**Kick-off: towed ocean-monitoring vehicle**

A marine science foundation wants survey vehicles that its small research ships can tow behind them. The vehicle logs water properties and height above the seabed along a line. The first two must be at sea next season. After that we build about five a year.

**Use**
- Tow speed is 1 to 4 knots, running level, in sea water down to 100 m.
- At 4 knots it must pull itself down with about 220 N.
- The crew may change its settings on deck between runs, with hand tools.
- The electronics must come out on deck without unbolting the towing gear.

**It carries**
- A water probe: 100 mm diameter, 435 mm long, 4 kg, 12 V, 1.5 W. Its heads face down into open water.
- An echo sounder: 80 mm diameter, 130 mm long, 0.8 kg, 12 V, 2 W. It looks straight down.

**The ship provides**
- A 14 mm tow cable with isolated 48 V DC and one RS-485 pair. The vehicle may draw 5 W.
- A recovery hook of 20 mm stock.

**Loads**
- 1,000 N cable pull straight ahead.
- 400 N when the cable leads 30° to either side in a turn.
- 1,200 N on the recovery hook when a swell snatches the flooded vehicle.

**Limits**
- With the cable off it fits within 1.8 m long, 0.6 m wide and 0.8 m high.
- It weighs no more than 40 kg in air with its instruments, for two people to carry.
- It stands on deck by itself, with the probe's heads at least 40 mm clear.

**Money**
- €15,000 a vehicle without the instruments.
- No more than €3,000 of one-off tooling for the whole product.

Processes and suppliers are open.

## Design

**What the sea and the ship ask**

At 100 m the water presses with 1025 × 9.81 × 100 = 1.0 MPa. At 4 knots (2.06 m/s) the dynamic pressure is 2.17 kPa. The instruments take 3.5 of the 5 W, so nothing is left to move control surfaces. Wing and tailplane are set by hand on deck.

**Getting down and staying level**

1. **A wing pulls it down.** Extra weight for 220 N would be about 25 kg of lead, which breaks the 40 kg limit. A 500 mm delta has 0.12 m². At 15° nose down, with a lift coefficient near 0.75, it gives 0.12 × 2,170 × 0.75 = 195 N. The tailplane also pushes down and should supply the rest.

2. **The wing stands on two struts above the hull.** They are 10 mm plates of 140 mm chord. The wing tilts from 0 to 15° on M8 pivots, and M8 bolts in arc slots 55 mm away clamp it. The tow hinge sits 66.5 mm from the pivot, so 1,000 N can twist the wing with 67 N·m, and the water adds about 7. Two clamp bolts at 6 kN and a friction of 0.15 hold 2 × 6,000 × 0.15 × 0.055 = 99 N·m. The slot ends are stops.

3. **The tail trims and steadies.** Drag acts below the tow hinge and pushes the nose down. A 300 × 160 mm tailplane about 720 mm behind the hinge counters it, adjustable from 10° trailing edge down to 20° up. A foam float on top of the fin and the low probe keep the vehicle upright. Steel ballast plates in the stern set its balance.

**Keeping water out of as little as possible**

4. **The hull floods and only a small housing is dry.** A dry hull would carry 1.0 MPa × 0.23 m × 1 m = 230 kN on each flat side, and would displace about 50 kg. The housing is a 6061 tube, 115 mm outside with a 4 mm wall. Its hoop stress is 1.0 × 115 / 8 = 14 MPa. A long tube of this section buckles near 2 × 69,000 / 0.91 × (4/111)³ = 7 MPa. Each cap has two O-rings, squeezed (3.53 − 2.75) / 3.53 = 22%.

5. **The housing leaves through the bow.** It lies under the wing, so a top hatch would mean stripping the wing. Its 130 mm flanges pass the 156 mm opening of the front frame. The nose comes off with six screws, and the straps are slackened through holes in the floor.

**A hull without moulds**

6. **Flat and bent sheet, with a printed nose.** Moulds for a one-piece shell would use up the tooling money at five a year. The sides are 3 mm ASA, curved one way only, so a simple form bends them. The nose and the sounder's dome curve both ways and are printed in PA12. A laser-cut floor, drilled angle rails and plate frames carry the towing load, so the covers don't have to.

**A pull that never pries**

7. **A bridle hinged above the wing.** Two 28 × 5 mm arms slant in at 35° to one eye. At 1,200 N each knee is pushed in with 600 × tan 35° = 420 N, which an 8 mm cross rod beside the knees takes. In a turn, 400 N at 30° gives 200 N sideways, or 100 N an arm. At the hinge hole that is at most 100 × 92 / 75 mm³ = 123 MPa, and about 127 with the pull along the arm, against a yield of 205.

8. **Two crossed pins and no swivel.** A swivel would wind up the electric cable. A short toggle swings sideways on the bridle, and the tow link swings up and down on the toggle. The 8 mm pins see 1,200 / (2 × 50) = 12 MPa in shear. A bought lace-up grip holds the cable, and one pin frees the grip from the link.

9. **The recovery loop sits on the tow link.** It is 10 mm rod with 24 mm inside its bow, for the 20 mm hook. The link swings 46° until hook and pin are in line.

**Standing on deck**

10. **Skids under the probe.** Two 16 mm tubes, 370 mm apart, put the belly at 180 mm and the probe's heads at 49 mm. The rear legs have 4 mm walls and the front ones 2 mm, because the rear legs splay further and have the longer lever. A cross foot ties the rear pair.

**Making five a year**

- **Milled 6061 plate:** struts, wing, fin and tailplane, all flat with rounded edges.
- **Laser-cut and folded 5052:** floor (flat), stern plates, cleats, tray and sounder cradle.
- **Laser-cut 6061 plate:** the three ring frames, with their edges tapped.
- **Laser-cut 316:** hinge brackets, bridle arms, straps and tail bracket. Bush seats are reamed after folding, and the bridle's hinge holes and the link's pin holes after welding, so they line up.
- **Turned:** housing, caps, shaft, toggle, link, pins, bushes and float. Forks and flats are milled afterwards.
- **Sawn or bent stock:** rails, posts, skids, legs and loop.
- **Acetal:** bushes, saddles and tray ring.
- **ASA sheet and plate:** sides bent hot, top panel laser-cut and deck rim routed.
- **Printed PA12:** nose, dome and cable clamp.
- **Bought:** instruments, wet-mate connectors, grip, O-rings, zinc anodes and fasteners.

Floor, wing and aft cap carry zinc anodes. Bare screw seats and bond bolts join most of the other aluminium to them.

**The cable's way in**

The cable hangs in a slack loop from the grip to the nose, long enough for the bridle's full swing. A two-piece clamp squeezes its jacket by 0.6 mm and takes its drag, so the plug behind it carries none. Outside the housing, 48 V uses six-pole plugs and 12 V four-pole ones, so they can't be crossed.

**Order of assembly**

1. Weld undercarriage, bridle, link with loop, and tail bracket.
2. Screw lower rails and frames to the floor and the struts to the frames, then add undercarriage and housing saddles.
3. Fit upper rails, stern plates, fin and probe, and lower the bonded cover over them.
4. Fit wing, bridle, toggle, link, tailplane and float.
5. Lower sounder and ballast through the hatch and close it.
6. Slide in the tested housing, tighten its straps and plug in the leads.
7. Fit the nose, pin the grip, plug in the cable and close its clamp.

**Check against the brief**

- **100 m:** to be tested, each housing under pressure. The tube is far from yield and buckling by calculation, and the instruments are bought for 100 m.
- **220 N down at 4 knots:** to be tested.
- **Level from 1 to 4 knots:** to be tested. I estimate 19° of tailplane at 4 knots with the wing at 15°, which leaves 1° in hand. That is thin for an estimate: the trim must be worked out more closely, at 1 knot too, and the tailplane widened if it falls short.
- **Settings on deck:** met, with two bolts a side for the wing and two for the tailplane.
- **5 W:** not shown yet. About 3.7 W at an assumed 80% conversion is 4.6 W, so the real efficiency must be measured. With both instruments at their current limits the vehicle draws 48 × 0.15 = 7.2 W. Those limits must come down, or the foundation must allow the peak.
- **1,000 N ahead:** to be tested. The wing clamp needs 74 of an estimated 99 N·m.
- **400 N at 30°:** met by calculation, 127 MPa in the bridle arms.
- **1,200 N on the hook:** to be proof-pulled. I estimate 135 MPa in the loop, and the wing clamp needs up to 80 of its 99 N·m. If the link seized and the pull came along its axis, the loop would be about at yield, so it needs thicker rod that still lets the hook in.
- **Hook:** met, 24 mm for 20.
- **Size:** met, at most 1.58 × 0.50 × 0.70 m with the bridle down.
- **Mass:** to be weighed. The budget is 30 kg, and my sum of the pieces is nearer 34.
- **Standing on deck, heads clear:** met, on skids 370 mm apart, with 49 mm under the heads.
- **Instruments' view:** met. The probe hangs under the hull, and the sounder looks down through an 84 mm opening in the floor.
- **First two next season:** still to be scheduled, but no piece waits for a mould.
- **Electronics out:** met, with the towing gear left bolted on. The cable is unplugged first.
- **€15,000 and €3,000:** not costed. Sheet, plate, standard bar and printed covers serve both.

**Still open**

- A rear leg yields at an estimated 670 N, so the vehicle must be set down at 0.3 m/s or less. I have to ask the foundation whether its crews can do that in a swell. If not, the rear legs need a larger tube.
- The cable's slack loop passes the wing without a guard and must be looked over after each tow. A guard for the wing's edge has yet to be designed.
- Tailplane and tail cleats rely on their coating alone against corrosion. They should get flexible bonding leads to the fin, which leave the trim free and aren't in the model yet.

design.py (build123d, millimetres) builds the pieces and their assembly, and ends with product, the parts list, where each made piece names the folder of its shop programs. Part 1 of 3:

FILE: design.py
"""Towed ocean-monitoring vehicle: a flooded hull under a delta depressor wing, with a dry housing for its electronics.
x runs aft from the nose, z up from the skids; port is -y. Hull pieces are dimensioned in stations from the nose."""
import functools
import math

from build123d import *


def polar(length, angle):
    return Vector(length * math.cos(math.radians(angle)), length * math.sin(math.radians(angle)))


def tan(angle):
    return math.tan(math.radians(angle))


def fold(angle, radius, thickness):
    """A bend of that inner radius, as a step of the path along a sheet's underside."""
    return angle, radius + thickness * (angle > 0)


X, Y, Z = Vector(1, 0, 0), Vector(0, 1, 0), Vector(0, 0, 1)
SIDES = (-1, 1)
UP = (Align.CENTER, Align.CENTER, Align.MIN)
DOWN = (Align.CENTER, Align.CENTER, Align.MAX)
PITCH = {3: 0.5, 4: 0.7, 5: 0.8, 6: 1, 8: 1.25, 11.11: 1.27}
CLEAR = {3: 3.4, 4: 4.5, 5: 5.5, 6: 6.6, 8: 9}
SINK = 2.24  # ISO 10642 head, in diameters
EDGE_BREAK = 0.3  # chamfer on the cut edges of floor and struts, which are too large to tumble

# Hull
LENGTH, HALF_BEAM, BELLY, BACK = 1000, 120, 180, 410
MID = (BELLY + BACK) / 2
SKIN, EDGE_R = 3, 8
TAPER_X, TAPER_R, TAPER = 545, 900, 20
TAPER_END = TAPER_X + polar(TAPER_R, TAPER).Y
STRUT_X0, STRUT_X1 = 195, 335
COLLAR_X = 165  # the nose is straight from here aft
NOSE_FULL, NOSE_DROOP = 2.3, 17
NOSE_PLAY, NOSE_FLARE, NOSE_FLARE_L, NOSE_PAD_D, NOSE_PAD_RAMP = 0.5, 1, 4, 10, 5  # over the struts' lips; ramped pads bear the screws
NOSE_VENT_X, NOSE_VENT_Y, NOSE_VENT_L, NOSE_VENT_W = 185, 108, 14, 4
AXIS_Z = 290  # of frames and housing
SKIN_SCREW_Z = (218, 290, 362)
SKIN_SLIP_D = 7  # the aft holes let the plastic grow and shrink against the chassis
POST_X, POST_SCREW_Z, POST, POST_H = 642, 219, 16, 45
BLOCK_X0, BLOCK_X1, BLOCK_H, BLOCK_SCREW_X, BLOCK_SCREW_Z = 935, 975, 26, 968, 197
BLOCK_FEET = [(945, s * 14) for s in SIDES]
RIM_T, PANEL_T, PANEL_INSET, HATCH_INSET, PANEL_SCREW_INSET, RIM_GAP, RIM_RELIEF = 14, 4, 16, 31, 24.5, 0.5, 3.5
PANEL_X0, PANEL_X1, HATCH_X0, HATCH_X1, PANEL_R, PANEL_GAP = 203, 940, 218, 880, 8, 0.6
PANEL_SCREW_X = (235, 385, 535, 770, 870)
PANEL_VENTS = [(x, 0) for x in (250, 470, 860)]
DOME_X, DOME_R, DOME_H, DOME_LIP, DOME_SLOPE, DOME_BOSS = 655, 102, 41, 9, 23, 52
DOME_BOSSES = [(a * DOME_BOSS, b * DOME_BOSS) for a in SIDES for b in SIDES]
INSERT_HOLE, INSERT_L = 5.6, 8.1  # for M4 heat-set inserts, whose 6.3 knurl melts in
ENTRY, ENTRY_RISE, WELL_D, WELL_DEPTH, WELL_FLOOR = (40, 55, 216), 15, 64, 90, 5  # room for fingers and a socket spanner round the tow inlet
CLAMP_LEAN, CLAMP_AT, CLAMP_W, CLAMP_GRIP, CLAMP_MOUTH, CLAMP_MOUTH_R = 40, -4, 42, 16, 16, 35  # in the well's mouth, ahead of the tow plug
CLAMP_BASE_H, CLAMP_CAP_H, CLAMP_EDGE, CLAMP_SQUEEZE, CLAMP_PITCH, CLAMP_PEG_D, CLAMP_PEG_H, CLAMP_PEG_PLAY = 22, 13, 3, 0.6, 28, 8, 3, 0.4
CLAMP_INSERT_HOLE, CLAMP_INSERT_L, CLAMP_BOSS_H = 6.4, 9.5, 16  # for M5 heat-set inserts, whose 7.1 knurl melts in
FOAM_X0, FOAM_L, FOAM_W, FOAM_H, FOAM_Z = 365, 175, 40, 100, 290  # of the same foam as the float

# Chassis
FLOOR_T, FLOOR_X0, FLOOR_X1, TONGUE, FLOOR_GAP = 4, 168, 976, 72, 0.5
DECK = BELLY + FLOOR_T
FLOODS = [(272, 60), (385, 50), (455, 50), (895, 36)]  # station, diameter
RAIL, RAIL_T, RAIL_Y, RAIL_SCREW_Y, RAIL_X1 = 25, 3, 45, 62, 797
RAIL_TOP = BACK - RIM_T
FRAME_X, AFT_FRAME_X, FRAME_T = (180, 343), 725, 12
FRAME_H = RAIL_TOP - DECK - 2 * RAIL_T
FRAME_BORE, AFT_FRAME_BORE, AFT_FRAME_W, NOTCH_W, NOTCH_H = 156, 120, 192, 12, 24
CLIP_R, CLIP_REACH, CLIP_ANGLE, CLIP_W = 86, 14, 35, 10
BALLAST_X, BALLAST_L, BALLAST_W, BALLAST_T, BALLAST_PITCH, BALLAST_PLATES = 830, 66, 48, 10, 34, 6  # lifts out through the hatch
ANODE_X, ANODE_D, ANODE_H, BOND_D = 588, 40, 10, 12  # bond: a seat that is left bare under a screw's head
BOND_FLANGE_D, BOND_SEAT_D, BOND_WINDOW_D, BOND_BOLT_L = 14.2, 16, 20, 20  # serrated M6 bolts and nuts reach wing and fin through the plates that cover them
GROMMET_AT, GROMMET_HOLE = (305, 91), 25  # the lead's plug passes the hole
STERN_T, STERN_H, STERN_Y, STERN_TOE, STERN_SCREW_Y, STERN_ANGLE, STERN_TAB = 4, 140, 62, 88, 77, 17, 70
STERN_ROWS, STERN_WINDOW, STERN_BOND_Z = (-55, 55), 90, 20

# Struts
STRUT_T, STRUT_Y, STRUT_EDGE = 10, 111, 3
LIP_T, LIP_X0, LIP_X1, LIP_H, LIP_R = HALF_BEAM - SKIN - STRUT_Y, 168, 357, 198, 5  # under the skin
STRUT_SCREW_Z = (202, 254, 326, 378)

# Wing: sizes from its pivot, along and square to the chord
WING_PIVOT, WING_SET, WING_MOST = (268, 0, 491), 6, 15
WING_T, WING_UNDER, WING_EDGE, WING_SPAN = 5, 18, 2, 500
WING_APEX, WING_TIP, WING_TRAIL, WING_APEX_R, WING_TIP_R = -265, 130, 180, 50, 30
WING_CLAMP_R, WING_GAP, WING_ANODE_X, WING_BOND_X = 55, 1.5, -10, 36
WING_BOLT_X, WING_BOLT_Y, FLANGE_Y = (-27, 15, 57), 90, 78
CLEAT_T = 3
WING_CLEAT_SIDE = [(-72, -28), (-40, -28), (10, -13), (66, -13), (66, WING_UNDER), (-72, WING_UNDER)]
WING_TOP = WING_UNDER + WING_T
BRACKET_T = 5
BRACKET_SIDE = [(-68, WING_TOP), (72, WING_TOP), (72, 65), (55, 82), (-50, 92), (-68, 74)]
BRACKET_Y = STRUT_Y + STRUT_T
HINGE, TIE, TIE_D = (24, 62), (-41, 69), 10

# Bridle: sizes from its hinge
BRIDLE_SET, BRIDLE_SWING = 40, 100
SHAFT_D, SHAFT_PLAY, BUSH_D, BUSH_PRESS, BUSH_FLANGE_D, BUSH_FLANGE_T, END_PLAY = 16, 0.2, 20, 0.09, 28, 4, 0.5
SHOULDER_D, SHOULDER_L, SHOULDER_THREAD, PILOT_DEPTH = 10, 12, 13, 7  # ISO 7379 screws locate the arms on the shaft
ARM_W, ARM_T, ARM_KNEE, ARM_ANGLE, ARM_SLANT = 28, 5, 99, 35, 196
ARM_Y = BRACKET_Y + BUSH_FLANGE_T + END_PLAY
CROSS_X, CROSS_D = 92, 8
STOP_R, STOP_D, STOP_HOLE, STOP_L = 28, 10, 10.1, 15
APEX_T, APEX_LAP, EYE_X, EYE_R, EYE_SWING = 8, 32, 273, 11, 30
PIN_D, PIN_PLAY, PIN_HEAD_AF, PIN_HEAD_H, PIN_THREAD = 8, 0.06, 13, 4, 14
SPLIT_D, SPLIT_L, SPLIT_AT = 1.6, 12, 10.5  # ISO 1234 split pins behind the nuts, from the clevis pin's shoulder
TOGGLE_L, LINK_L = 30, 92  # from pin to pin
LINK_SWING = 104  # either way, until its fork meets the toggle's shoulder
HOIST = 46  # a hook swings the link this far down, until the loop's bow stands in line with its pin
LINK_END = [(-10, 8), (-8, 10), (15, 10), (17, 8)]  # station from a pin, radius
LINK_PROFILE = [*LINK_END, *((LINK_L - x, r) for x, r in LINK_END[::-1])]
TOGGLE_PROFILE = [*LINK_END[:2], (TOGGLE_L + 6, 10), (TOGGLE_L + 10, 6)]
FORK_FLATS, FORK_FLAT_END, FORK_GAP, FORK_THROAT = 16, 13, APEX_T + 0.4, 13
LOOP_D, LOOP_X, LOOP_LEAN, LOOP_LEG, LOOP_R = 10, 26, 8, 47, 17
LOOP_SEAT = 6  # a flat on the link's waist, as wide as the loop's feet
CABLE_D, LEAD_D = 14, 7
GRIP_MOUTH, GRIP_DIP, GRIP_D, GRIP_L, GRIP_COLLAR, GRIP_MESH, GRIP_NECK = (14, 0, -20), 6, 19, 195, 12, 10, 7  # from its eye

# Fin and tail
FIN_X0, FIN_X1, FIN_Z0, FIN_T, FIN_EDGE, FIN_R = 978, 1083, 6, 8, 3, 6
ROOT_X, ROOT_H, FIN_BOLT_X = 925, 150, (940, 962)
TAIL_PIVOT, TAIL_SET, TAIL_DOWN, TAIL_UP = (1002, 0, 474), 7.5, 10, 20  # its trailing edge down and up
TAIL_T, TAIL_UNDER, TAIL_EDGE, TAIL_SPAN, TAIL_LEAD, TAIL_CHORD, TAIL_R = 4, 16, 1.5, 300, -14, 160, 4
TAIL_SLOT_W, TAIL_SLOT_X, TAIL_CLAMP_R = FIN_T + 1, 92, 58
TAIL_NOTCH_X, TAIL_NOTCH_R = 154, 38  # clears the float at full trim
TAIL_CLEAT_SIDE = [(-13, -12), (10, -12), (42, -40), (71, -40), (71, TAIL_UNDER), (-13, TAIL_UNDER)]
TAIL_FLANGE_Y, TAIL_SCREW_X, TAIL_SCREW_Y = 34, (12, 44), 23
CHEEK_T, CHEEK_Z, CHEEK_KNEE, CHEEK_BOLTS, HEAD_GAP = 3, 499, 1008, [(993, 537), (1045, 527)], 5
FLOAT_NOSE, FLOAT_DIP, FLOAT_L, FLOAT_JOINT = (974, 0, 617), 2, 481, 405
FLOAT_CAP, FLOAT_SHOULDER, FLOAT_RUN, FLOAT_FLAT = (-62, 55), (-28, 190), (-16, 800), 4  # arcs of its outline: turn, radius
SPIGOT_D, SPIGOT_L, GLUE, BAND_X, BAND_L, BAND_T = 20, 30, 0.2, 390, 29, 1
SPINE_W, SPINE_T, SPINE_LEAD, SPINE_TURN = 20, 4, 28, 9.5
KEEL_X0, KEEL_X1, KEEL_Y, KEEL_T = 38, 245, 30, 20  # a bar let into the float
SHOULDER_SCREWS, RUN_SCREWS = (5, 21.5), (2, 8)  # degrees along those arcs of the float

# Undercarriage
TUBE_D, TRACK = 16, 370
SKID_WALL = 2
SKID_X0, SKID_X1, SKID_R, SKID_RISE, SKID_TIP, SKID_FLAT = 58, 1075, 48, 17, 56, 8
FRONT_LEG, REAR_LEG, COPE_TIP = (222, STRUT_Y + STRUT_T / 2), (767, RAIL_SCREW_Y), 3  # station and half width at the belly
LEG_WALL, FOOT_T = {FRONT_LEG: 2, REAR_LEG: 4}, {FRONT_LEG: 4, REAR_LEG: 6}  # the rear legs have the longer lever
FOOT_L, FOOT_OUT, FOOT_IN, FOOT_R, FOOT_PITCH, FOOT_ROW, FOOT_VENT = 60, 14, 42, 8, 40, 32, 6
DRAIN_D, DRAIN_Z, STRUT_VENT_Z = 4, 10, 10  # a leg drains just above the skid, and is vented and rinsed through its foot from inside the hull
FOOT_HOLES = [(s * FOOT_PITCH / 2, y) for s in SIDES for y in (0, FOOT_ROW)]

# Probe and its clamps
PROBE_X0, PROBE_L, PROBE_D, PROBE_Z, PROBE_NOSE_R = 42, 435, 100, 115, 36
PROBE_BOSS_X, PROBE_BOSS_D, PROBE_BOSS_H, PROBE_PLUG_L = (112, 408), 38, 16, 36
PROBE_SADDLE_X, PROBE_SADDLE_W, PROBE_SEAT = (217, 329), 146, 20
SADDLE_T, STRAP_W, STRAP_T, LINER_T, LINER_SQUEEZE, LINER_GLUE = 16, 14, 2, 3, 0.6, 0.05
SPACER_D, SPACER_BORE = 8, 5.3  # steel tubes through the saddles take the screws' preload

# Pressure housing: sizes from the front cap's face
HOUSING_X, HOUSING_D, HOUSING_L, SEAL_BORE, SEAL_L, TUBE_BORE = 257, 115, 300, 108, 25, 107
SEAL_MOUTH, SEAL_LEAD, SEAL_BREAK = 110.6, 20, 0.3  # the fitted rings stand 109.7 across at most
FLANGE_D, FLANGE_L, FLANGE_RAMP, CAP_PCD = 130, 20, 20, 120
CAP_ANGLES, JACK_ANGLES = (0, 55, 125, 180, 240, 300), (30, 210)  # a cap fits one way only, and two of its screws jack it out
CAP_T, CAP_L, CAP_PLAY, RECESS_D, FRONT_WALL, AFT_WALL = 12, 34, 0.1, 80, 14, 20
ORING_BORE, ORING_CORD, GROOVE_D, GROOVE_W, GROOVE_X = 101.2, 3.53, 102.5, 4.8, (17, 24.5)  # AS568-242
PORT_D, PORT_THREAD, HEX_H, BULKHEAD_L, PLUG_L = 11.11, 12.7, 7, 25, 52  # 7/16-20 UNF
CONNECTOR_D, CONTACT_D, CONTACT_L, CONTACT_PCD, TOW_POLES, LEAD_POLES = 15.5, 2, 8, 9, 6, 4  # the live half of each pair has the sockets
INLET_THREAD, INLET_THREAD_L, INLET_AF, INLET_NUT_H, INLET_L, INLET_TAIL = 20, 18, 30, 10, 35, 28  # M20 x 1.5: the nut's 18.4 bore passes the connector
INLET_PLAY, INLET_COLLAR_D, INLET_COLLAR_H = 0.5, 42, 4  # a collar in the nose holds the inlet's hexagon while the nut is turned
TOW_PORT, PROBE_PORT, SOUNDER_PORT, DEPTH_PORT, VENT_PORT = (0, 0), (32, 0), (-32, 0), (-16, 28), (16, 28)
PORTS = (TOW_PORT, PROBE_PORT, SOUNDER_PORT, DEPTH_PORT, VENT_PORT)
HOUSING_SADDLE_X, HOUSING_SADDLE_W, HOUSING_SEAT, BRIDGE_W, BRIDGE_H = (279, 571), 144, 20, 102, 25  # in stations, under the flanges
EAR_W, EAR_H, EAR_R, HOUSING_STRAP_Y, DRIVER_HOLE, SADDLE_LEAD = 180, 20, 3.5, 80, 12, 3  # the straps are slackened through the floor, and the housing slides out forward
WELD_NUT_AF, WELD_NUT_H = 9, 4.2  # DIN 928 M5
DOWEL_D, DOWEL_L, DOWEL_OUT, DOWEL_PRESS, DOWEL_PLAY = 4, 12, 4, 0.1, 0.2  # clocks the housing by a notch in its aft cap, and stops it
TRAY_L, TRAY_W, TRAY_T, TRAY_Z, TRAY_DROP, TRAY_SCREWS = 236, 80, 2, -20, 19, [(s * 33, -31) for s in SIDES]
RING_D, RING_BORE, RING_T, LEAK_Z = 106, 74, 8, -44
STANDOFF_L, STANDOFF_D, BOARD_T, BOARD_W, BOARD_HOLE_INSET = 8, 4.2, 1.6, 70, 5
POWER_X, POWER_L, TELEMETRY_X, TELEMETRY_L = 62, 64, 162, 110  # centres along the tray, lengths
POWER_SOCKETS = {"tow": (-26, 0), "out": (26, 0)}  # from the board's centre
TELEMETRY_SOCKETS = {"in": (-49, 0), "probe": (-30, 28), "sounder": (-30, -28), "depth": (20, -28), "leak": (38, 28)}

# Echo sounder: it looks down through the floor, and the dome covers its plug and lead
SOUNDER_D, SOUNDER_H, SOUNDER_GAP, SOUNDER_SCREW = 80, 130, 2, 20
SOUNDER_SCREWS = [(a * SOUNDER_SCREW, b * SOUNDER_SCREW) for a in SIDES for b in SIDES]
CRADLE_L, CRADLE_T, CRADLE_W, CRADLE_SPAN, CLINCH_HOLE = 100, 2, 86, 136, 6.4
SOUNDER_Z = BELLY + SOUNDER_H + CRADLE_T
CRADLE_SCREWS = [(a * 41, b * 58) for b in SIDES for a in SIDES]

# Frames of the parts that stand at an angle
WING = Pos(WING_PIVOT) * Rot(0, -WING_SET, 0)
TAIL = Pos(TAIL_PIVOT) * Rot(0, -TAIL_SET, 0)
HINGE_AT = (WING * Pos(HINGE[0], 0, HINGE[1])).position
BRIDLE = Pos(HINGE_AT) * Rot(0, BRIDLE_SET, 0) * Rot(0, 0, 180)
TOGGLE = BRIDLE * Pos(EYE_X, 0, 0)
LINK = TOGGLE * Pos(TOGGLE_L, 0, 0)
THIMBLE = LINK * Pos(LINK_L, 0, 0)
FORKS = (TOGGLE, LINK * Rot(-90, 0, 0), THIMBLE * Rot(0, 180, 0) * Rot(-90, 0, 0))  # z along the pin, x toward the throat
GRIP = Pos(GRIP_MOUTH) * Rot(0, GRIP_DIP, 0)
KEEL = Pos(FLOAT_NOSE) * Rot(0, FLOAT_DIP, 0) * Rot(-90, 0, 0)  # the float's frame: y points down to its keel
HOUSING = Pos(HOUSING_X, 0, AXIS_Z)
TRAY = HOUSING * Pos(CAP_L, 0, 0)
WELL = Plane(ENTRY, x_dir=Y, z_dir=(polar(1, ENTRY_RISE).X, 0, polar(1, ENTRY_RISE).Y))
CLAMP = WELL.location * Pos(Z=CLAMP_AT) * Rot(0, 0, CLAMP_LEAN) * Rot(0, -90, 0) * Rot(90, 0, 0)  # x along the cable into the nose, z away from the clamp's pad


def walk(start, heading, steps, left=0):
    """The edges of a path in XY, shifted sideways by left. A step is a length, or (turn to the left, radius)."""
    at, edges = Vector(*start) + polar(left, heading + 90), []
    for step in steps:
        if isinstance(step, tuple):
            turn, radius = step[0], math.copysign(step[1], step[0]) - left
            centre = at + polar(radius, heading + 90)
            middle, end = (centre + polar(radius, heading - 90 + turn * part) for part in (0.5, 1))
            edges.append(Edge.make_three_point_arc(at, middle, end))
            heading += turn
        else:
            end = at + polar(step, heading)
            edges.append(Edge.make_line(at, end))
        at = end
    return edges


def end_of(path):
    return walk(*path)[-1] @ 1


def band(path, thickness):
    """The section of a sheet that lies to the left of the path."""
    under, over = walk(*path), walk(*path, thickness)
    return Face(Wire([*under, Edge.make_line(under[-1] @ 1, over[-1] @ 1), *over, Edge.make_line(over[0] @ 0, under[0] @ 0)]))


def taper_at(x):
    """The angle of the hull's side at a station."""
    return min(math.degrees(math.asin(max(x - TAPER_X, 0) / TAPER_R)), TAPER)


def half_beam(x, inset=0):
    radius = TAPER_R - inset
    knee = TAPER_X + polar(radius, TAPER).Y
    return HALF_BEAM - TAPER_R + math.sqrt(radius**2 - max(min(x, knee) - TAPER_X, 0) ** 2) - max(x - knee, 0) * tan(TAPER)


def plan(inset, x0, x1):
    """The hull seen from above, between two stations."""
    knee = TAPER_X + polar(TAPER_R - inset, TAPER).Y
    side = lambda x: (x, half_beam(x, inset))
    with BuildSketch() as sketch:
        with BuildLine():
            Polyline((x0, 0), side(x0), side(TAPER_X))
            ThreePointArc(side(TAPER_X), side((TAPER_X + knee) / 2), side(knee))
            Polyline(side(knee), side(x1), (x1, 0))
            mirror(about=Plane.XZ)
        make_face()
    return sketch.sketch


def on_skin(x, side, z):
    """A point of the outer skin, and the way out there."""
    return Vector(x, side * half_beam(x), z), polar(1, side * (90 - taper_at(x)))


def bore(at, along, d, depth):
    with Locations(Plane(at, z_dir=along)):
        Cylinder(d / 2, depth, align=UP, mode=Mode.SUBTRACT)


def tap(holes):
    """Tapped holes (at, along, thread, depth), drilled three pitches deeper."""
    for at, along, d, depth in holes:
        bore(at, along, d, depth)
        bore(at, along, d - PITCH[d], depth + 3 * PITCH[d])


def sink(holes):
    """Countersunk holes (at, along, thread, depth)."""
    for at, along, d, depth in holes:
        bore(at, along, CLEAR[d], depth)
        with Locations(Plane(at, z_dir=along)):
            Cone(SINK * d / 2, CLEAR[d] / 2, (SINK * d - CLEAR[d]) / 2, align=UP, mode=Mode.SUBTRACT)


def lathe(points):
    """A half section (station, radius) to revolve about X."""
    return Face(Wire.make_polygon(points))


def flipped(part):
    """The port piece of a starboard one."""
    with BuildPart() as port:
        add(part)
        mirror(about=Plane.XZ, mode=Mode.REPLACE)
    return port.part


# Chassis
FRONT_SCREWS, REAR_SCREWS = ([(x + dx, s * (y - dy)) for s in SIDES for dx, dy in FOOT_HOLES] for x, y in (FRONT_LEG, REAR_LEG))
LEG_SCREWS = FRONT_SCREWS + REAR_SCREWS
REAR_VENTS = [(REAR_LEG[0], s * REAR_LEG[1]) for s in SIDES]
RAIL_SCREW_X = (*FRAME_X, AFT_FRAME_X, *HOUSING_SADDLE_X, *PROBE_SADDLE_X)
BALLAST_BOLTS = [(BALLAST_X + s * BALLAST_PITCH / 2, 0) for s in SIDES]


def post_place(side):
    at, out = on_skin(POST_X, side, DECK)
    return Plane(at - out * (SKIN + POST / 2), x_dir=out, z_dir=Z).location


def make_floor():
    with BuildPart() as floor:
        with BuildSketch():
            add(plan(SKIN + FLOOR_GAP, STRUT_X1 + FLOOR_GAP, FLOOR_X1))
            with Locations((STRUT_X0, 0)):
                Rectangle(STRUT_X1 - STRUT_X0 + 1, 2 * (STRUT_Y - FLOOR_GAP), align=(Align.MIN, Align.CENTER))
                Rectangle(STRUT_X0 - FLOOR_X0, 2 * TONGUE, align=(Align.MAX, Align.CENTER))
            for d, places in (
                (CLEAR[5], [(x, s * RAIL_SCREW_Y) for x in RAIL_SCREW_X for s in SIDES] + BLOCK_FEET + [tuple(post_place(s).position)[:2] for s in SIDES]),
                (CLEAR[6], [p for p in LEG_SCREWS if abs(p[1]) < STRUT_Y] + [(ANODE_X, 0)]),
                (CLEAR[8], BALLAST_BOLTS),
                (FOOT_VENT, REAR_VENTS),
                (GROMMET_HOLE, [GROMMET_AT]),
                (DRIVER_HOLE, [(x, s * HOUSING_STRAP_Y) for x in HOUSING_SADDLE_X for s in SIDES]),
                (SOUNDER_D + 2 * SOUNDER_GAP, [(DOME_X, 0)]),
                *((d, [(x, 0)]) for x, d in FLOODS),
            ):
                with Locations(*places):
                    Circle(d / 2, mode=Mode.SUBTRACT)
        extrude(amount=FLOOR_T)
    return floor.part


RAIL_HOLES = [
    *(((x, RAIL_SCREW_Y - RAIL_Y, 0), Z, CLINCH_HOLE if x in PROBE_SADDLE_X else CLEAR[5], RAIL_T) for x in RAIL_SCREW_X),
    *(((REAR_LEG[0] + s * FOOT_PITCH / 2, RAIL_SCREW_Y - RAIL_Y, 0), Z, CLEAR[6], RAIL_T) for s in SIDES),
    ((REAR_LEG[0], REAR_LEG[1] - RAIL_Y, 0), Z, FOOT_VENT, RAIL_T),
    *(((DOME_X + x, y - RAIL_Y, 0), Z, CLINCH_HOLE, RAIL_T) for x, y in CRADLE_SCREWS if y > 0),
]


def make_right_rail():
    with BuildPart() as rail:
        with BuildSketch(Plane.YZ.offset(FLOOR_X0)):
            Rectangle(RAIL, RAIL_T, align=Align.MIN)
            Rectangle(RAIL_T, RAIL, align=Align.MIN)
        extrude(amount=RAIL_X1 - FLOOR_X0)
        for hole in RAIL_HOLES:
            bore(*hole)
    return rail.part


def make_left_rail():
    return flipped(make_right_rail())


RAIL_TAPS = [((a * RAIL_SCREW_Y, b * FRAME_H / 2, FRAME_T / 2), -b * Y, 5, 15) for a in SIDES for b in SIDES]
MAIN_FRAME_TAPS = [
    *RAIL_TAPS,
    *(((s * STRUT_Y, z - AXIS_Z, FRAME_T / 2), -s * X, 6, 16) for s in SIDES for z in STRUT_SCREW_Z),
    *(((s * STRUT_Y, z - AXIS_Z, FRAME_T / 2), -s * X, 5, 13) for s in SIDES for z in SKIN_SCREW_Z),
    *((polar(CLIP_R, 90 + s * (90 - CLIP_ANGLE)), Z, 4, FRAME_T) for s in SIDES),
]
AFT_FRAME_TAPS = [*RAIL_TAPS, *(((s * STERN_SCREW_Y, z, 0), Z, 6, FRAME_T) for s in SIDES for z in STERN_ROWS)]


def ring_frame(width, opening):
    with BuildSketch() as sketch:
        RectangleRounded(width, FRAME_H, 3)
        Circle(opening / 2, mode=Mode.SUBTRACT)
        with GridLocations(2 * RAIL_Y + RAIL_T, FRAME_H, 2, 2):
            RectangleRounded(NOTCH_W, 2 * NOTCH_H, 2, mode=Mode.SUBTRACT)
    return sketch.sketch


def make_main_frame():
    with BuildPart() as frame:
        extrude(ring_frame(2 * STRUT_Y, FRAME_BORE), amount=FRAME_T)
        tap(MAIN_FRAME_TAPS)
    return frame.part


def make_aft_frame():
    with BuildPart() as frame:
        extrude(ring_frame(AFT_FRAME_W, AFT_FRAME_BORE), amount=FRAME_T)
        tap(AFT_FRAME_TAPS)
    return frame.part


# A strut is drawn lying on its inner face: x in stations, y the height above the skids.
WING_TRIM_BOLTS = [WING_PIVOT[::2], tuple(Vector(WING_PIVOT[::2]) + polar(WING_CLAMP_R, 180 + WING_MOST))[:2]]
STRUT_SINKS = [
    *(((x, z, LIP_T), -Z, 6, LIP_T) for x in FRAME_X for z in STRUT_SCREW_Z),
    *(((x, z, STRUT_T), -Z, 8, STRUT_T) for x, z in WING_TRIM_BOLTS),  # their black heads lie flush
]
STRUT_HOLES = [(x, z) for x in FRAME_X for z in SKIN_SCREW_Z]
STRUT_TAPS = [((FRONT_LEG[0] + s * FOOT_PITCH / 2, BELLY, STRUT_T / 2), Y, 6, 18) for s in SIDES]
STRUT_VENT = [((FRONT_LEG[0], BELLY, STRUT_T / 2), Y, DRAIN_D, STRUT_VENT_Z + DRAIN_D), ((FRONT_LEG[0], BELLY + STRUT_VENT_Z, 0), Z, DRAIN_D, STRUT_T / 2)]


def strut_outline():
    top = WING_PIVOT[2] + WING_UNDER - WING_GAP
    ridge = WING_PIVOT[0] - (WING_UNDER - WING_GAP) * tan(WING_MOST / 2)
    with BuildSketch() as sketch:
        Polygon((STRUT_X0, BELLY), (STRUT_X1, BELLY), (STRUT_X1, top), (ridge, top), (STRUT_X0, top - (ridge - STRUT_X0) * tan(WING_MOST)), align=None)
        with Locations((LIP_X0, AXIS_Z)):
            Rectangle(LIP_X1 - LIP_X0, LIP_H, align=(Align.MIN, Align.CENTER))
        fillet([v for v in sketch.vertices() if STRUT_X0 - 1 < v.X < STRUT_X1 + 1 and abs(v.Y - AXIS_Z) < LIP_H / 2 + 1], LIP_R)
    return sketch.sketch


def make_port_strut():
    with BuildPart() as strut:
        with BuildSketch(Plane.XZ):
            with Locations((STRUT_X0, 0)):
                Rectangle(STRUT_X1 - STRUT_X0, STRUT_T, align=Align.MIN)
        extrude(amount=-2 * BACK)
        fillet(strut.edges().filter_by(Axis.Y).group_by(Axis.Z)[-1], STRUT_EDGE)
        extrude(strut_outline(), amount=LIP_T, dir=Z)
        extrude(strut_outline(), amount=STRUT_T, dir=Z, mode=Mode.INTERSECT)
        fillet([e for e in strut.edges().group_by(Axis.Z)[0] if e.center().Y > BELLY + 1], STRUT_EDGE)
        for x, z in STRUT_HOLES:
            bore((x, z, 0), Z, CLEAR[5], LIP_T)
        for hole in STRUT_VENT:
            bore(*hole)
        sink(STRUT_SINKS)
        tap(STRUT_TAPS)
    return strut.part


def make_starboard_strut():
    return flipped(make_port_strut())


STERN_X = AFT_FRAME_X + FRAME_T / 2
STERN_FOLDS = fold(90 - STERN_ANGLE, STERN_T, STERN_T), fold(STERN_ANGLE, STERN_T, STERN_T)
STERN_WEB = (end_of(((0, STERN_Y), -90, STERN_FOLDS)).Y - FIN_T / 2) / polar(1, STERN_ANGLE).Y
STERN_PATH = (0, STERN_TOE), -90, [STERN_TOE - STERN_Y, STERN_FOLDS[0], STERN_WEB, STERN_FOLDS[1], STERN_TAB]
FIN_BOND_X = sum(FIN_BOLT_X) / 2
STERN_BOND, STERN_BOND_WINDOW = (((FIN_BOND_X - STERN_X, FIN_T / 2, z), Y, d, STERN_T) for z, d in ((STERN_BOND_Z, CLEAR[6]), (-STERN_BOND_Z, BOND_WINDOW_D)))  # each faces the other in the opposite plate
STERN_HOLES = [
    *(((0, STERN_SCREW_Y, z), X, CLEAR[6], STERN_T) for z in STERN_ROWS),
    *(((x - STERN_X, FIN_T / 2, z), Y, CLEAR[6], STERN_T) for z in STERN_ROWS for x in FIN_BOLT_X),
]


def make_stern_plate():
    with BuildPart() as plate:
        extrude(band(STERN_PATH, STERN_T), amount=STERN_H / 2, dir=Z, both=True)
        for hole in (*STERN_HOLES, STERN_BOND, STERN_BOND_WINDOW):
            bore(*hole)
        bore(walk(*STERN_PATH)[2] @ 0.5, polar(1, 90 - STERN_ANGLE), STERN_WINDOW, STERN_T)
    return plate.part


def make_ballast_plate():
    with BuildPart() as plate:
        with BuildSketch():
            Polygon(*((a * BALLAST_L / 2, b * (BALLAST_W - a * BALLAST_L * tan(STERN_ANGLE)) / 2) for a, b in ((-1, -1), (1, -1), (1, 1), (-1, 1))), align=None)
            fillet(vertices(), 4)
            with GridLocations(BALLAST_PITCH, 0, 2, 1):
                Circle(CLEAR[8] / 2, mode=Mode.SUBTRACT)
        extrude(amount=BALLAST_T)
    return plate.part


POST_TAPS = [((0, 0, 0), Z, 5, 14), ((POST / 2, 0, POST_SCREW_Z - DECK), -X, 5, POST)]


def make_skin_post():
    with BuildPart() as post:
        Box(POST, POST, POST_H, align=UP)
        tap(POST_TAPS)
    return post.part


BLOCK_TAPS = [
    *(((x, y, 0), Z, 5, 14) for x, y in BLOCK_FEET),
    *((at - out * SKIN, -out, 5, 15) for at, out in (on_skin(BLOCK_SCREW_X, s, BLOCK_SCREW_Z - DECK) for s in SIDES)),
]


def make_stern_block():
    with BuildPart() as block:
        with BuildSketch():
            Polygon(*((x, s * half_beam(x, SKIN)) for x, s in ((BLOCK_X0, -1), (BLOCK_X1, -1), (BLOCK_X1, 1), (BLOCK_X0, 1))), align=None)
        extrude(amount=BLOCK_H)
        tap(BLOCK_TAPS)
    return block.part


# Covers
def nose_body(wall):
    """From a round tip to the hull's square section; with a wall, the room inside."""
    sections = []
    for angle in (6, 14, 23, 32, 41, 50, 59, 68, 76, 83, 90):
        along, across = (v ** (2 / NOSE_FULL) for v in (abs(polar(1, angle).X), polar(1, angle).Y))
        half_w, half_h = (HALF_BEAM - wall) * across, (BACK - MID - wall) * across
        corner = (EDGE_R - wall) * (1 - along) + 0.92 * half_h * along**1.6
        with BuildSketch(Plane.YZ.offset(COLLAR_X - (COLLAR_X - wall) * along)) as section:
            with Locations((0, MID - NOSE_DROOP * (1 - across))):
                RectangleRounded(2 * half_w, 2 * half_h, min(corner, 0.92 * half_h))
        sections.append(section.sketch.face())
    with BuildPart() as body:
        loft(sections)
        extrude(sections[-1], amount=STRUT_X0 - COLLAR_X, dir=X)
    return body.part


CLAMP_SCREWS = [(0, s * CLAMP_PITCH / 2) for s in SIDES]


def make_nose():
    outside, inside, back = nose_body(0), HALF_BEAM - SKIN + NOSE_PLAY, WELL.offset(WELL_DEPTH + WELL_FLOOR)
    pad = Plane(CLAMP * Pos(Z=-CLAMP_BASE_H))
    with BuildPart() as boss:  # its top is the cable clamp's pad
        with Locations(pad * Pos(X=CLAMP_GRIP / 2)):
            Box(WELL_D, CLAMP_W + 2 * SKIN, CLAMP_BOSS_H, align=(Align.MAX, Align.CENTER, Align.MAX))
    with BuildPart() as well:
        with Locations(back):
            Cylinder(WELL_D / 2 + SKIN, 2 * WELL_DEPTH, align=DOWN)
            Cylinder(INLET_COLLAR_D / 2, INLET_COLLAR_H, align=UP)
        add(boss.part)
    with BuildPart() as room:
        with Locations(WELL.offset(WELL_DEPTH)):
            Cylinder(WELL_D / 2, 2 * WELL_DEPTH, align=DOWN)
        add(boss.part, mode=Mode.SUBTRACT)
    with BuildPart() as nose:
        add(outside)
        add(nose_body(SKIN) - well.part, mode=Mode.SUBTRACT)
        add(room.part, mode=Mode.SUBTRACT)
        bore(back.origin, -WELL.z_dir, INLET_THREAD + INLET_PLAY, WELL_FLOOR)
        with BuildSketch(back):
            RegularPolygon((INLET_AF + INLET_PLAY) / 2, 6, major_radius=False)
        extrude(amount=INLET_COLLAR_H, mode=Mode.SUBTRACT)
        bore(pad.origin, -pad.z_dir, CLAMP_PEG_D + CLAMP_PEG_PLAY, CLAMP_PEG_H + 1)
        for at in CLAMP_SCREWS:
            bore(pad.from_local_coords(at), -pad.z_dir, CLAMP_INSERT_HOLE, CLAMP_BOSS_H - SKIN)
        with BuildSketch(Plane.XY.offset(AXIS_Z)):  # play and lead-in for the struts' lips
            side = [(COLLAR_X + 1, inside), (STRUT_X0 - NOSE_FLARE_L, inside), (STRUT_X0, inside + NOSE_FLARE)]
            Polygon(*((x, -y) for x, y in side), *side[::-1], align=None)
        extrude(amount=LIP_H / 2 + 1, both=True, mode=Mode.SUBTRACT)
        with Locations(*(Plane((FRAME_X[0], s * inside, z), z_dir=-s * Y) for s in SIDES for z in SKIN_SCREW_Z)):
            Cone(NOSE_PAD_D / 2 + NOSE_PAD_RAMP, NOSE_PAD_D / 2, NOSE_PLAY, align=UP)
        with BuildSketch(Plane.XY.offset(BACK)):
            with Locations(*((NOSE_VENT_X, s * NOSE_VENT_Y) for s in SIDES)):
                SlotOverall(NOSE_VENT_L, NOSE_VENT_W)
        extrude(amount=-2 * SKIN, mode=Mode.SUBTRACT)
        with Locations((FLOOR_X0 - 1, 0, BELLY)):
            Box(2 * TONGUE, 2 * TONGUE + 1, 2 * FLOOR_T + 1, align=(Align.MIN, Align.CENTER, Align.CENTER), mode=Mode.SUBTRACT)
        for z in SKIN_SCREW_Z:
            bore((FRAME_X[0], -HALF_BEAM, z), Y, CLEAR[5], 2 * HALF_BEAM)
    return nose.part


def clamp_half(height):
    """Under the tow cable, which lies along X. The pair is screwed shut on its jacket, and their bell mouth keeps its bend above three diameters."""
    front, radius = -CLAMP_GRIP / 2 - CLAMP_MOUTH, (CABLE_D - CLAMP_SQUEEZE) / 2
    with BuildPart() as half:
        with Locations((front, 0, 0)):
            Box(CLAMP_MOUTH + CLAMP_GRIP, CLAMP_W, height, align=(Align.MIN, Align.CENTER, Align.MAX))
        fillet(half.edges().filter_by(Axis.Z), CLAMP_EDGE)
        with BuildSketch():
            with BuildLine():
                mouth = CenterArc((-CLAMP_GRIP / 2, radius + CLAMP_MOUTH_R), CLAMP_MOUTH_R, 270, -math.degrees(math.asin(CLAMP_MOUTH / CLAMP_MOUTH_R)))
                Polyline(mouth @ 1, (front, 0), (CLAMP_GRIP / 2, 0), (CLAMP_GRIP / 2, radius), mouth @ 0)
            make_face()
        revolve(axis=Axis.X, mode=Mode.SUBTRACT)
        for x, y in CLAMP_SCREWS:
            bore((x, y, 0), -Z, CLEAR[5], height)
    return half.part


def make_clamp_base():  # its peg passes the cable's pull to the nose
    with BuildPart() as base:
        add(clamp_half(CLAMP_BASE_H))
        with Locations((0, 0, -CLAMP_BASE_H)):
            Cylinder(CLAMP_PEG_D / 2, CLAMP_PEG_H, align=DOWN)
        chamfer(base.edges().group_by(Axis.Z)[0], 0.8)
    return base.part


def make_clamp_cap():
    return clamp_half(CLAMP_CAP_H)


SKIN_PATH = (STRUT_X1, HALF_BEAM - SKIN), 0, [TAPER_X - STRUT_X1, (-TAPER, TAPER_R - SKIN), (LENGTH - TAPER_END) / polar(1, TAPER).X]
SKIN_SCREWS = [*((FRAME_X[1], z) for z in SKIN_SCREW_Z), (POST_X, POST_SCREW_Z), (BLOCK_SCREW_X, BLOCK_SCREW_Z)]
SKIN_HOLES = [(at + out / 2, -out, SKIN_SLIP_D if at.X > TAPER_X else CLEAR[5], SKIN + 1) for at, out in (on_skin(x, 1, z - BELLY) for x, z in SKIN_SCREWS)]


def make_starboard_skin():
    with BuildPart() as skin:
        extrude(band(SKIN_PATH, SKIN), amount=BACK - EDGE_R - BELLY, dir=Z)
        for hole in SKIN_HOLES:
            bore(*hole)
    return skin.part


def make_port_skin():
    return flipped(make_starboard_skin())


PANEL_SCREWS = [(x, s * half_beam(x, PANEL_SCREW_INSET)) for x in PANEL_SCREW_X for s in SIDES]
RIM_TAPS = [((x, y, RIM_T - PANEL_T), -Z, 4, RIM_T - PANEL_T) for x, y in PANEL_SCREWS]
PANEL_SINKS = [((x, y, PANEL_T), -Z, 4, PANEL_T) for x, y in PANEL_SCREWS]


def hatch(inset, x0, x1, radius):
    with BuildSketch() as sketch:
        add(plan(inset, x0, x1))
        fillet([v for v in sketch.vertices() if abs(v.Y) > 1 and not x0 + 1 < v.X < x1 - 1], radius)
    return sketch.sketch


def rim_outline():
    neck = STRUT_Y - RIM_GAP
    with BuildSketch() as sketch:
        add(plan(0, STRUT_X1 + RIM_GAP, LENGTH))
        with Locations((STRUT_X0 + RIM_GAP, 0)):  # between the struts
            Rectangle(STRUT_X1 - STRUT_X0 + 1, 2 * neck, align=(Align.MIN, Align.CENTER))
        with Locations(*((STRUT_X1 + RIM_GAP - RIM_RELIEF, s * neck) for s in SIDES)):
            Circle(RIM_RELIEF, mode=Mode.SUBTRACT)
        SlotCenterPoint((LENGTH, 0), (FIN_X0 + FIN_EDGE, 0), FIN_T + 2, mode=Mode.SUBTRACT)
    return sketch.sketch


def make_deck_rim():
    with BuildPart() as rim:
        extrude(plan(0, COLLAR_X, LENGTH + 5), amount=RIM_T, dir=Z)
        fillet([e for e in rim.edges().group_by(Axis.Z)[-1] if e.bounding_box().size.X > 1], EDGE_R)
        with BuildSketch():  # rebate for the skins
            add(plan(-1, STRUT_X0, LENGTH + 1))
            add(plan(SKIN, COLLAR_X, LENGTH + 2), mode=Mode.SUBTRACT)
        extrude(amount=RIM_T - EDGE_R, dir=Z, mode=Mode.SUBTRACT)
        extrude(rim_outline(), amount=RIM_T, dir=Z, mode=Mode.INTERSECT)
        extrude(hatch(HATCH_INSET, HATCH_X0, HATCH_X1, PANEL_R), amount=RIM_T, dir=Z, mode=Mode.SUBTRACT)
        extrude(Pos(Z=RIM_T) * hatch(PANEL_INSET, PANEL_X0, PANEL_X1, PANEL_R), amount=PANEL_T, dir=-Z, mode=Mode.SUBTRACT)
        tap(RIM_TAPS)
    return rim.part


def make_top_panel():
    with BuildPart() as panel:
        with BuildSketch():
            add(hatch(PANEL_INSET + PANEL_GAP, PANEL_X0 + PANEL_GAP, PANEL_X1 - PANEL_GAP, PANEL_R))
            with Locations(*PANEL_VENTS):
                Circle(2.5, mode=Mode.SUBTRACT)
            with Locations((DOME_X, 0)):
                Circle(SOUNDER_D / 2 + 10, mode=Mode.SUBTRACT)
                with Locations(*DOME_BOSSES):
                    Circle(CLEAR[4] / 2, mode=Mode.SUBTRACT)
        extrude(amount=PANEL_T, dir=Z)
        sink(PANEL_SINKS)
    return panel.part


def dome_section(wall):
    radius, lip = DOME_R - wall, DOME_LIP - wall * tan((90 - DOME_SLOPE) / 2)
    crown = (lip + radius * tan(DOME_SLOPE) - DOME_H + wall) / (1 / polar(1, DOME_SLOPE).X - 1)
    with BuildSketch(Plane.XZ) as section:
        with BuildLine():
            arc = CenterArc((0, DOME_H - wall - crown), crown, 90, -DOME_SLOPE)
            Polyline(arc @ 1, (radius, lip), (radius, 0), (0, 0), arc @ 0)
        make_face()
        fillet(section.vertices().group_by(Axis.X)[-1].sort_by(Axis.Y)[-1], EDGE_R - wall)
    return section.sketch


def make_dome():
    with BuildPart() as dome:
        revolve(dome_section(0), Axis.Z)
        revolve(dome_section(SKIN), Axis.Z, mode=Mode.SUBTRACT)
        with Locations(*DOME_BOSSES):
            Cylinder(6, DOME_LIP + 9.5, align=UP)
        for x, y in DOME_BOSSES:
            bore((x, y, 0), Z, INSERT_HOLE, INSERT_L + 3)
        bore((0, 0, 0), Z, 2.5, DOME_H + 1)  # air vent
    return dome.part


def make_foam_block():
    with BuildPart() as block:
        Box(FOAM_L, FOAM_W, FOAM_H, align=(Align.MIN, Align.CENTER, Align.MIN))
    return block.part


# Wing
def wing_outline():
    tip = WING_SPAN / 2
    with BuildSketch() as sketch:
        Polygon((WING_APEX, 0), (WING_TIP, -tip), (WING_TRAIL, -tip), (WING_TRAIL, tip), (WING_TIP, tip), align=None)
        fillet(sketch.vertices().sort_by(Axis.X)[1:], WING_TIP_R)
        fillet(sketch.vertices().sort_by(Axis.X)[0], WING_APEX_R)
    return sketch.sketch


WING_BOLTS = [(x, s * WING_BOLT_Y) for s in SIDES for x in WING_BOLT_X]
WING_BONDS = [(WING_BOND_X, s * WING_BOLT_Y) for s in SIDES]


def make_wing():
    with BuildPart() as wing:
        extrude(wing_outline(), amount=WING_T)
        fillet(wing.edges().filter_by(Axis.Z, reverse=True), WING_EDGE)
        with Locations(*WING_BOLTS, *WING_BONDS, (WING_ANODE_X, 0)):
            Hole(CLEAR[6] / 2)
    return wing.part


def side_view(points, radius):
    """The outline of a bracket's upright, in XZ, with the corners off its flange rounded."""
    with BuildSketch(Plane.XZ) as sketch:
        Polygon(*points, align=None)
        fillet([v for v in sketch.vertices() if not any(abs(v.Y - w) < 0.01 for w in (WING_TOP, WING_UNDER, TAIL_UNDER))], radius)
    return sketch.sketch


def trim_slots(radius, start, sweep, pivot_d, slot_w):
    """A pivot hole and the arc slot for the clamp bolt, in XZ."""
    with BuildSketch(Plane.XZ) as sketch:
        Circle(pivot_d / 2)
        SlotArc(Edge.make_circle(radius, start_angle=start, end_angle=start + sweep), slot_w)
    return sketch.sketch


WING_CLEAT_PATH = (FLANGE_Y, WING_UNDER - CLEAT_T), 0, [STRUT_Y - FLANGE_Y - 2 * CLEAT_T, fold(-90, CLEAT_T, CLEAT_T), 50]


def make_starboard_wing_cleat():
    with BuildPart() as cleat:
        extrude(Plane.YZ * band(WING_CLEAT_PATH, CLEAT_T), amount=WING_TRAIL, dir=X, both=True)
        extrude(side_view(WING_CLEAT_SIDE, 5), amount=HALF_BEAM, dir=Y, mode=Mode.INTERSECT)
        extrude(trim_slots(WING_CLAMP_R, 180, WING_MOST, 8.2, 8.4), amount=HALF_BEAM, dir=Y, mode=Mode.SUBTRACT)
        for x in (*WING_BOLT_X, WING_BOND_X):
            bore((x, WING_BOLT_Y, WING_UNDER), -Z, CLEAR[6], CLEAT_T)
    return cleat.part


def make_port_wing_cleat():
    return flipped(make_starboard_wing_cleat())


# The cross rod comes down on the brackets' 45 degree corners; the arms come up against the stop pins. Angles from the wing's chord.
CORNER_REACH = (HINGE[0] - BRACKET_SIDE[-1][0] + BRACKET_SIDE[-1][1] - HINGE[1]) / math.sqrt(2)
BRIDLE_LOWEST = math.degrees(math.asin((CORNER_REACH + CROSS_D / 2) / CROSS_X)) - 45
STOP = tuple(Vector(HINGE) + polar(STOP_R, 180 - BRIDLE_LOWEST - BRIDLE_SWING - math.degrees(math.asin((ARM_W + STOP_D) / 2 / STOP_R))))[:2]
BUSH_SEAT, STOP_SEAT, TIE_SEAT = (((x, BRACKET_Y, z), -Y, d, BRACKET_T) for (x, z), d in ((HINGE, BUSH_D), (STOP, STOP_HOLE), (TIE, CLEAR[6])))
BRACKET_PATH = (FLANGE_Y, WING_TOP), 0, [BRACKET_Y - FLANGE_Y - 2 * BRACKET_T, fold(90, BRACKET_T, BRACKET_T), 70]


def make_starboard_hinge_bracket():
    with BuildPart() as bracket:
        extrude(Plane.YZ * band(BRACKET_PATH, BRACKET_T), amount=WING_TRAIL, dir=X, both=True)
        extrude(side_view(BRACKET_SIDE, 3), amount=ARM_Y, dir=Y, mode=Mode.INTERSECT)
        for hole in (BUSH_SEAT, STOP_SEAT, TIE_SEAT):
            bore(*hole)
        for x in WING_BOLT_X:
            bore((x, WING_BOLT_Y, WING_TOP), Z, CLEAR[6], BRACKET_T)
        with BuildSketch(Plane.XY.offset(WING_TOP)):  # the bond bolt's head bears on the wing
            SlotCenterPoint((WING_BOND_X, FLANGE_Y), (WING_BOND_X, WING_BOLT_Y), BOND_WINDOW_D)
        extrude(amount=BRACKET_T, mode=Mode.SUBTRACT)
    return bracket.part


def make_port_hinge_bracket():
    return flipped(make_starboard_hinge_bracket())


def make_stop_pin():
    with BuildPart() as pin:
        Cylinder(STOP_D / 2, STOP_L, align=UP)
    return pin.part


def spindle(d, half, thread, depth, pilot=0):
    """A rod along X with chamfered ends, tapped in both; pilot: the depth of a counterbore for a screw's shoulder."""
    with BuildPart() as rod:
        Cylinder(d / 2, 2 * half, rotation=(0, 90, 0))
        chamfer(rod.edges().filter_by(GeomType.CIRCLE), 0.5)
        tap([((s * half, 0, 0), -s * X, thread, depth) for s in SIDES])
        if pilot:
            for s in SIDES:
                bore((s * half, 0, 0), -s * X, SHOULDER_D, pilot)
    return rod.part


TIE_ROD = TIE_D, BRACKET_Y - BRACKET_T, 6, 13

HINGE_SHAFT = SHAFT_D - SHAFT_PLAY, ARM_Y, 8, 21, PILOT_DEPTH


def make_tie_rod():
    return spindle(*TIE_ROD)


def make_hinge_shaft():
    return spindle(*HINGE_SHAFT)


BUSH_L = BRACKET_T + 3
BUSH_PROFILE = [(-BUSH_FLANGE_T, BUSH_FLANGE_D / 2), (0, BUSH_FLANGE_D / 2), (0, (BUSH_D + BUSH_PRESS) / 2), (BUSH_L - 1.5, (BUSH_D + BUSH_PRESS) / 2), (BUSH_L, BUSH_D / 2 - 0.5)]


def make_hinge_bush():
    with BuildPart() as bush:
        revolve(lathe([(-BUSH_FLANGE_T, SHAFT_D / 2), *BUSH_PROFILE, (BUSH_L, SHAFT_D / 2)]), Axis.X)
    return bush.part


# Bridle and tow link
ARM_PATH = (-ARM_W / 2, ARM_Y), 0, [ARM_W / 2 + ARM_KNEE, fold(-ARM_ANGLE, ARM_T, ARM_T), ARM_SLANT]
ARM_SEAT = (0, ARM_Y, 0), Y, SHOULDER_D, ARM_T


def make_bridle_arm():  # the pair is welded on a bar 0.5 longer than the shaft, and the screws draw it in
    with BuildPart() as arm:
        extrude(band(ARM_PATH, ARM_T), amount=ARM_W / 2, dir=Z, both=True)
        with BuildSketch(Plane.XZ):
            SlotCenterPoint((EYE_X / 2, 0), (0, 0), ARM_W)
        extrude(amount=-2 * ARM_Y, mode=Mode.INTERSECT)
        bore(*ARM_SEAT)
    return arm.part


def make_cross_rod():
    with BuildPart() as rod:
        Cylinder(CROSS_D / 2, 2 * ARM_Y, rotation=(90, 0, 0))
    return rod.part


def make_apex_plate():
    tip = end_of(ARM_PATH) - Vector(EYE_X, 0)
    heel, neck = tip - polar(APEX_LAP, -ARM_ANGLE), tip.X + (tip.Y - EYE_R) / tan(ARM_ANGLE)
    with BuildPart() as plate:
        with BuildSketch():
            Polygon((heel.X, -heel.Y), (neck, -EYE_R), (0, -EYE_R), (0, EYE_R), (neck, EYE_R), (heel.X, heel.Y), align=None)
            Circle(EYE_R)
            Circle(PIN_D / 2, mode=Mode.SUBTRACT)
        extrude(amount=APEX_T)
    return plate.part


TOGGLE_HOLES = [((0, 0, FORK_FLATS / 2), -Z, PIN_D, FORK_FLATS), ((TOGGLE_L, APEX_T / 2, 0), -Y, PIN_D, APEX_T)]
LINK_HOLES = [((x, FORK_FLATS / 2, 0), -Y, PIN_D, FORK_FLATS) for x in (0, LINK_L)]


def cut_fork(place):
    """The slot for an eye, and the flats for the pin's head and washer."""
    with Locations(place):
        with Locations((FORK_THROAT, 0, 0)):
            Box(4 * EYE_R, 4 * EYE_R, FORK_GAP, align=(Align.MAX, Align.CENTER, Align.CENTER), mode=Mode.SUBTRACT)
        with Locations(*((FORK_FLAT_END, 0, s * FORK_FLATS) for s in SIDES)):
            Box(4 * EYE_R, 4 * EYE_R, FORK_FLATS, align=(Align.MAX, Align.CENTER, Align.CENTER), mode=Mode.SUBTRACT)


def make_toggle():
    """A fork that swings sideways on the bridle, and an eye on which the tow link swings up and down: no pull, on grip or loop, pries a pin."""
    (x0, _), (x1, _) = TOGGLE_PROFILE[0], TOGGLE_PROFILE[-1]
    with BuildPart() as toggle:
        revolve(lathe([(x0, 0), *TOGGLE_PROFILE, (x1, 0)]), Axis.X)
        cut_fork(Location())
        with Locations(*((TOGGLE_L - FORK_THROAT, s * APEX_T, 0) for s in SIDES)):
            Box(4 * EYE_R, APEX_T, 4 * EYE_R, align=(Align.MIN, Align.CENTER, Align.CENTER), mode=Mode.SUBTRACT)
        for hole in TOGGLE_HOLES:
            bore(*hole)
    return toggle.part


def make_tow_link():
    """One fork for the toggle and one for the grip's eye, with the loop's seat between them."""
    (x0, _), (x1, _), (waist, _) = LINK_PROFILE[0], LINK_PROFILE[-1], LINK_END[-1]
    with BuildPart() as link:
        revolve(lathe([(x0, 0), *LINK_PROFILE, (x1, 0)]), Axis.X)
        for fork in FORKS[1:]:
            cut_fork(LINK.inverse() * fork)
        with Locations((LINK_L / 2, 0, LOOP_SEAT)):
            Box(LINK_L - 2 * waist, 4 * EYE_R, EYE_R, align=UP, mode=Mode.SUBTRACT)
        for hole in LINK_HOLES:
            bore(*hole)
    return link.part


PIN_PROFILE = [
    (0, (PIN_D - PIN_PLAY) / 2), (FORK_FLATS - 0.5, (PIN_D - PIN_PLAY) / 2),
    (FORK_FLATS, PIN_D / 2 - 0.5), (FORK_FLATS, 3), (FORK_FLATS + PIN_THREAD - 0.7, 3), (FORK_FLATS + PIN_THREAD, 2.3),
]
PIN_RELIEF_D, PIN_RELIEF_W = 4.6, 2
SPLIT_HOLE = (FORK_FLATS + SPLIT_AT, 3, 0), -Y, SPLIT_D, 6


def make_clevis_pin():
    with BuildPart() as pin:
        revolve(lathe([(0, 0), *PIN_PROFILE, (FORK_FLATS + PIN_THREAD, 0)]), Axis.X)
        with BuildSketch(Plane.YZ):
            RegularPolygon(PIN_HEAD_AF / 2, 6, major_radius=False)
        extrude(amount=-PIN_HEAD_H)
        with BuildSketch(Plane.YZ.offset(FORK_FLATS)):
            Circle(PIN_D / 2)
            Circle(PIN_RELIEF_D / 2, mode=Mode.SUBTRACT)
        extrude(amount=PIN_RELIEF_W, mode=Mode.SUBTRACT)
        bore(*SPLIT_HOLE)
    return pin.part


LOOP_START = (LOOP_X, LOOP_SEAT + polar(LOOP_D / 2, LOOP_LEAN).Y), 90 - LOOP_LEAN
LOOP_BOW = [LOOP_LEG, (LOOP_LEAN - 180, LOOP_R)]
LOOP_PATH = *LOOP_START, [*LOOP_BOW, end_of((*LOOP_START, LOOP_BOW)).Y - LOOP_SEAT]


def make_loop():  # for the recovery hook; it is welded to solid bar, all round both feet
    with BuildPart() as loop:
        with BuildSketch(Plane(LOOP_PATH[0], z_dir=polar(1, LOOP_PATH[1]))):
            Circle(LOOP_D / 2)
        sweep(path=Wire(walk(*LOOP_PATH)))
    return loop.part


def make_grip():
    """A braided grip, about the pin in its offset eye. It is laced on round the finished cable."""
    # the braid, which tightens on the cable under load, is drawn as a slack pierced sleeve
    with BuildPart() as sleeve:
        with BuildSketch(Plane.YZ):
            Circle(GRIP_D / 2)
            Circle(CABLE_D / 2 + 0.2, mode=Mode.SUBTRACT)
        extrude(amount=GRIP_L)
        rows = range(GRIP_COLLAR + GRIP_MESH, GRIP_L - GRIP_MESH, GRIP_MESH)
        for turn in range(4):
            with BuildSketch(Plane.XY.rotated((45 * turn + 10, 0, 0))):
                with Locations(*((x, 0) for x in rows[turn % 2::2])):
                    Polygon((-7, 0), (0, -3.6), (7, 0), (0, 3.6), align=None)
            extrude(amount=GRIP_D, both=True, mode=Mode.SUBTRACT)
    root = (GRIP * Pos(GRIP_COLLAR + GRIP_MESH, 0, (CABLE_D + GRIP_NECK) / 2 + 0.5)).position
    with BuildPart() as grip:
        with BuildSketch(Plane.XZ):
            Circle(EYE_R)
            Circle(PIN_D / 2 + 0.2, mode=Mode.SUBTRACT)
        extrude(amount=APEX_T / 2, both=True)
        with BuildLine() as neck:
            Spline((EYE_R - 3, 0, 0), root, tangents=(X, (GRIP * Pos(X)).position - GRIP.position))
        with BuildSketch(Plane.YZ.offset(EYE_R - 3)):
            Circle(GRIP_NECK / 2)
        sweep(path=neck.wire())
        add(GRIP * sleeve.part)
    return grip.part


# Tail
FLOAT_STEPS = [FLOAT_CAP, FLOAT_FLAT, FLOAT_SHOULDER, FLOAT_FLAT, FLOAT_RUN]
FLOAT_CONE = end_of(((0, 0), 90, FLOAT_STEPS))
SPINE_HEADING = 90 + FLOAT_CAP[0]
SPINE_START = end_of(((0, 0), 90, FLOAT_STEPS[:2])) - polar(SPINE_LEAD, SPINE_HEADING)
SPINE_PATH = (SPINE_START.X, SPINE_START.Y), SPINE_HEADING, [SPINE_LEAD, FLOAT_SHOULDER, FLOAT_FLAT, (-SPINE_TURN, FLOAT_RUN[1]), FLOAT_FLAT]
SHOULDER_POINTS = [(end_of(((0, 0), 90, [*FLOAT_STEPS[:2], (-turn, FLOAT_SHOULDER[1])])), polar(1, 90 + SPINE_HEADING - turn)) for turn in SHOULDER_SCREWS]
RUN_POINTS = [(end_of(((0, 0), 90, [*FLOAT_STEPS[:4], (-turn, FLOAT_RUN[1])])), polar(1, 90 - turn)) for turn in RUN_SCREWS]
KEEL_SCREWS = [(at, out, d) for points, d in ((SHOULDER_POINTS, 4), (RUN_POINTS, 5)) for at, out in points]  # M4 heads fit between the cheeks
SPINE_HOLES = [(at - out / 2, out, CLEAR[d], SPINE_T + 1) for at, out, d in KEEL_SCREWS]
KEEL_TAPS = [(at + Z * KEEL_T / 2, -out, d, 15) for at, out, d in KEEL_SCREWS]


def float_radius(x):
    """On the straight cone of the float's tail."""
    return FLOAT_CONE.Y + (x - FLOAT_CONE.X) * tan(FLOAT_RUN[0])


def float_section():
    with BuildSketch() as sketch:
        with BuildLine():
            add(walk((0, 0), 90, FLOAT_STEPS))
            Polyline(FLOAT_CONE, (FLOAT_JOINT, float_radius(FLOAT_JOINT)), (FLOAT_JOINT, 0), (0, 0))
        make_face()
    return sketch.sketch


def keel_pocket():
    with BuildSketch(Plane.XZ.offset(-KEEL_Y)) as sketch:
        SlotCenterPoint(((KEEL_X0 + KEEL_X1) / 2, 0), (KEEL_X1, 0), KEEL_T + 2 * GLUE)
    return sketch.sketch


def make_float():  # closed-cell rigid PVC foam of 130 kg/m3, which crushes at 30 bar; painted, without a laminated skin
    with BuildPart() as buoy:
        revolve(float_section(), Axis.X)
        bore((FLOAT_JOINT, 0, 0), -X, SPIGOT_D, SPIGOT_L + 1)
        extrude(keel_pocket(), amount=FLOAT_JOINT / 4, dir=Y, mode=Mode.SUBTRACT)
    return buoy.part


def keel_outline():
    with BuildSketch() as sketch:
        add(float_section())
        with Locations((KEEL_X0, KEEL_Y)):
            Rectangle(KEEL_X1 - KEEL_X0, FLOAT_JOINT / 4, align=Align.MIN, mode=Mode.INTERSECT)
    return sketch.sketch


def make_float_keel():
    with BuildPart() as keel:
        extrude(keel_outline(), amount=KEEL_T, dir=Z)
        tap(KEEL_TAPS)
    return keel.part


TIP_L = FLOAT_L - FLOAT_JOINT
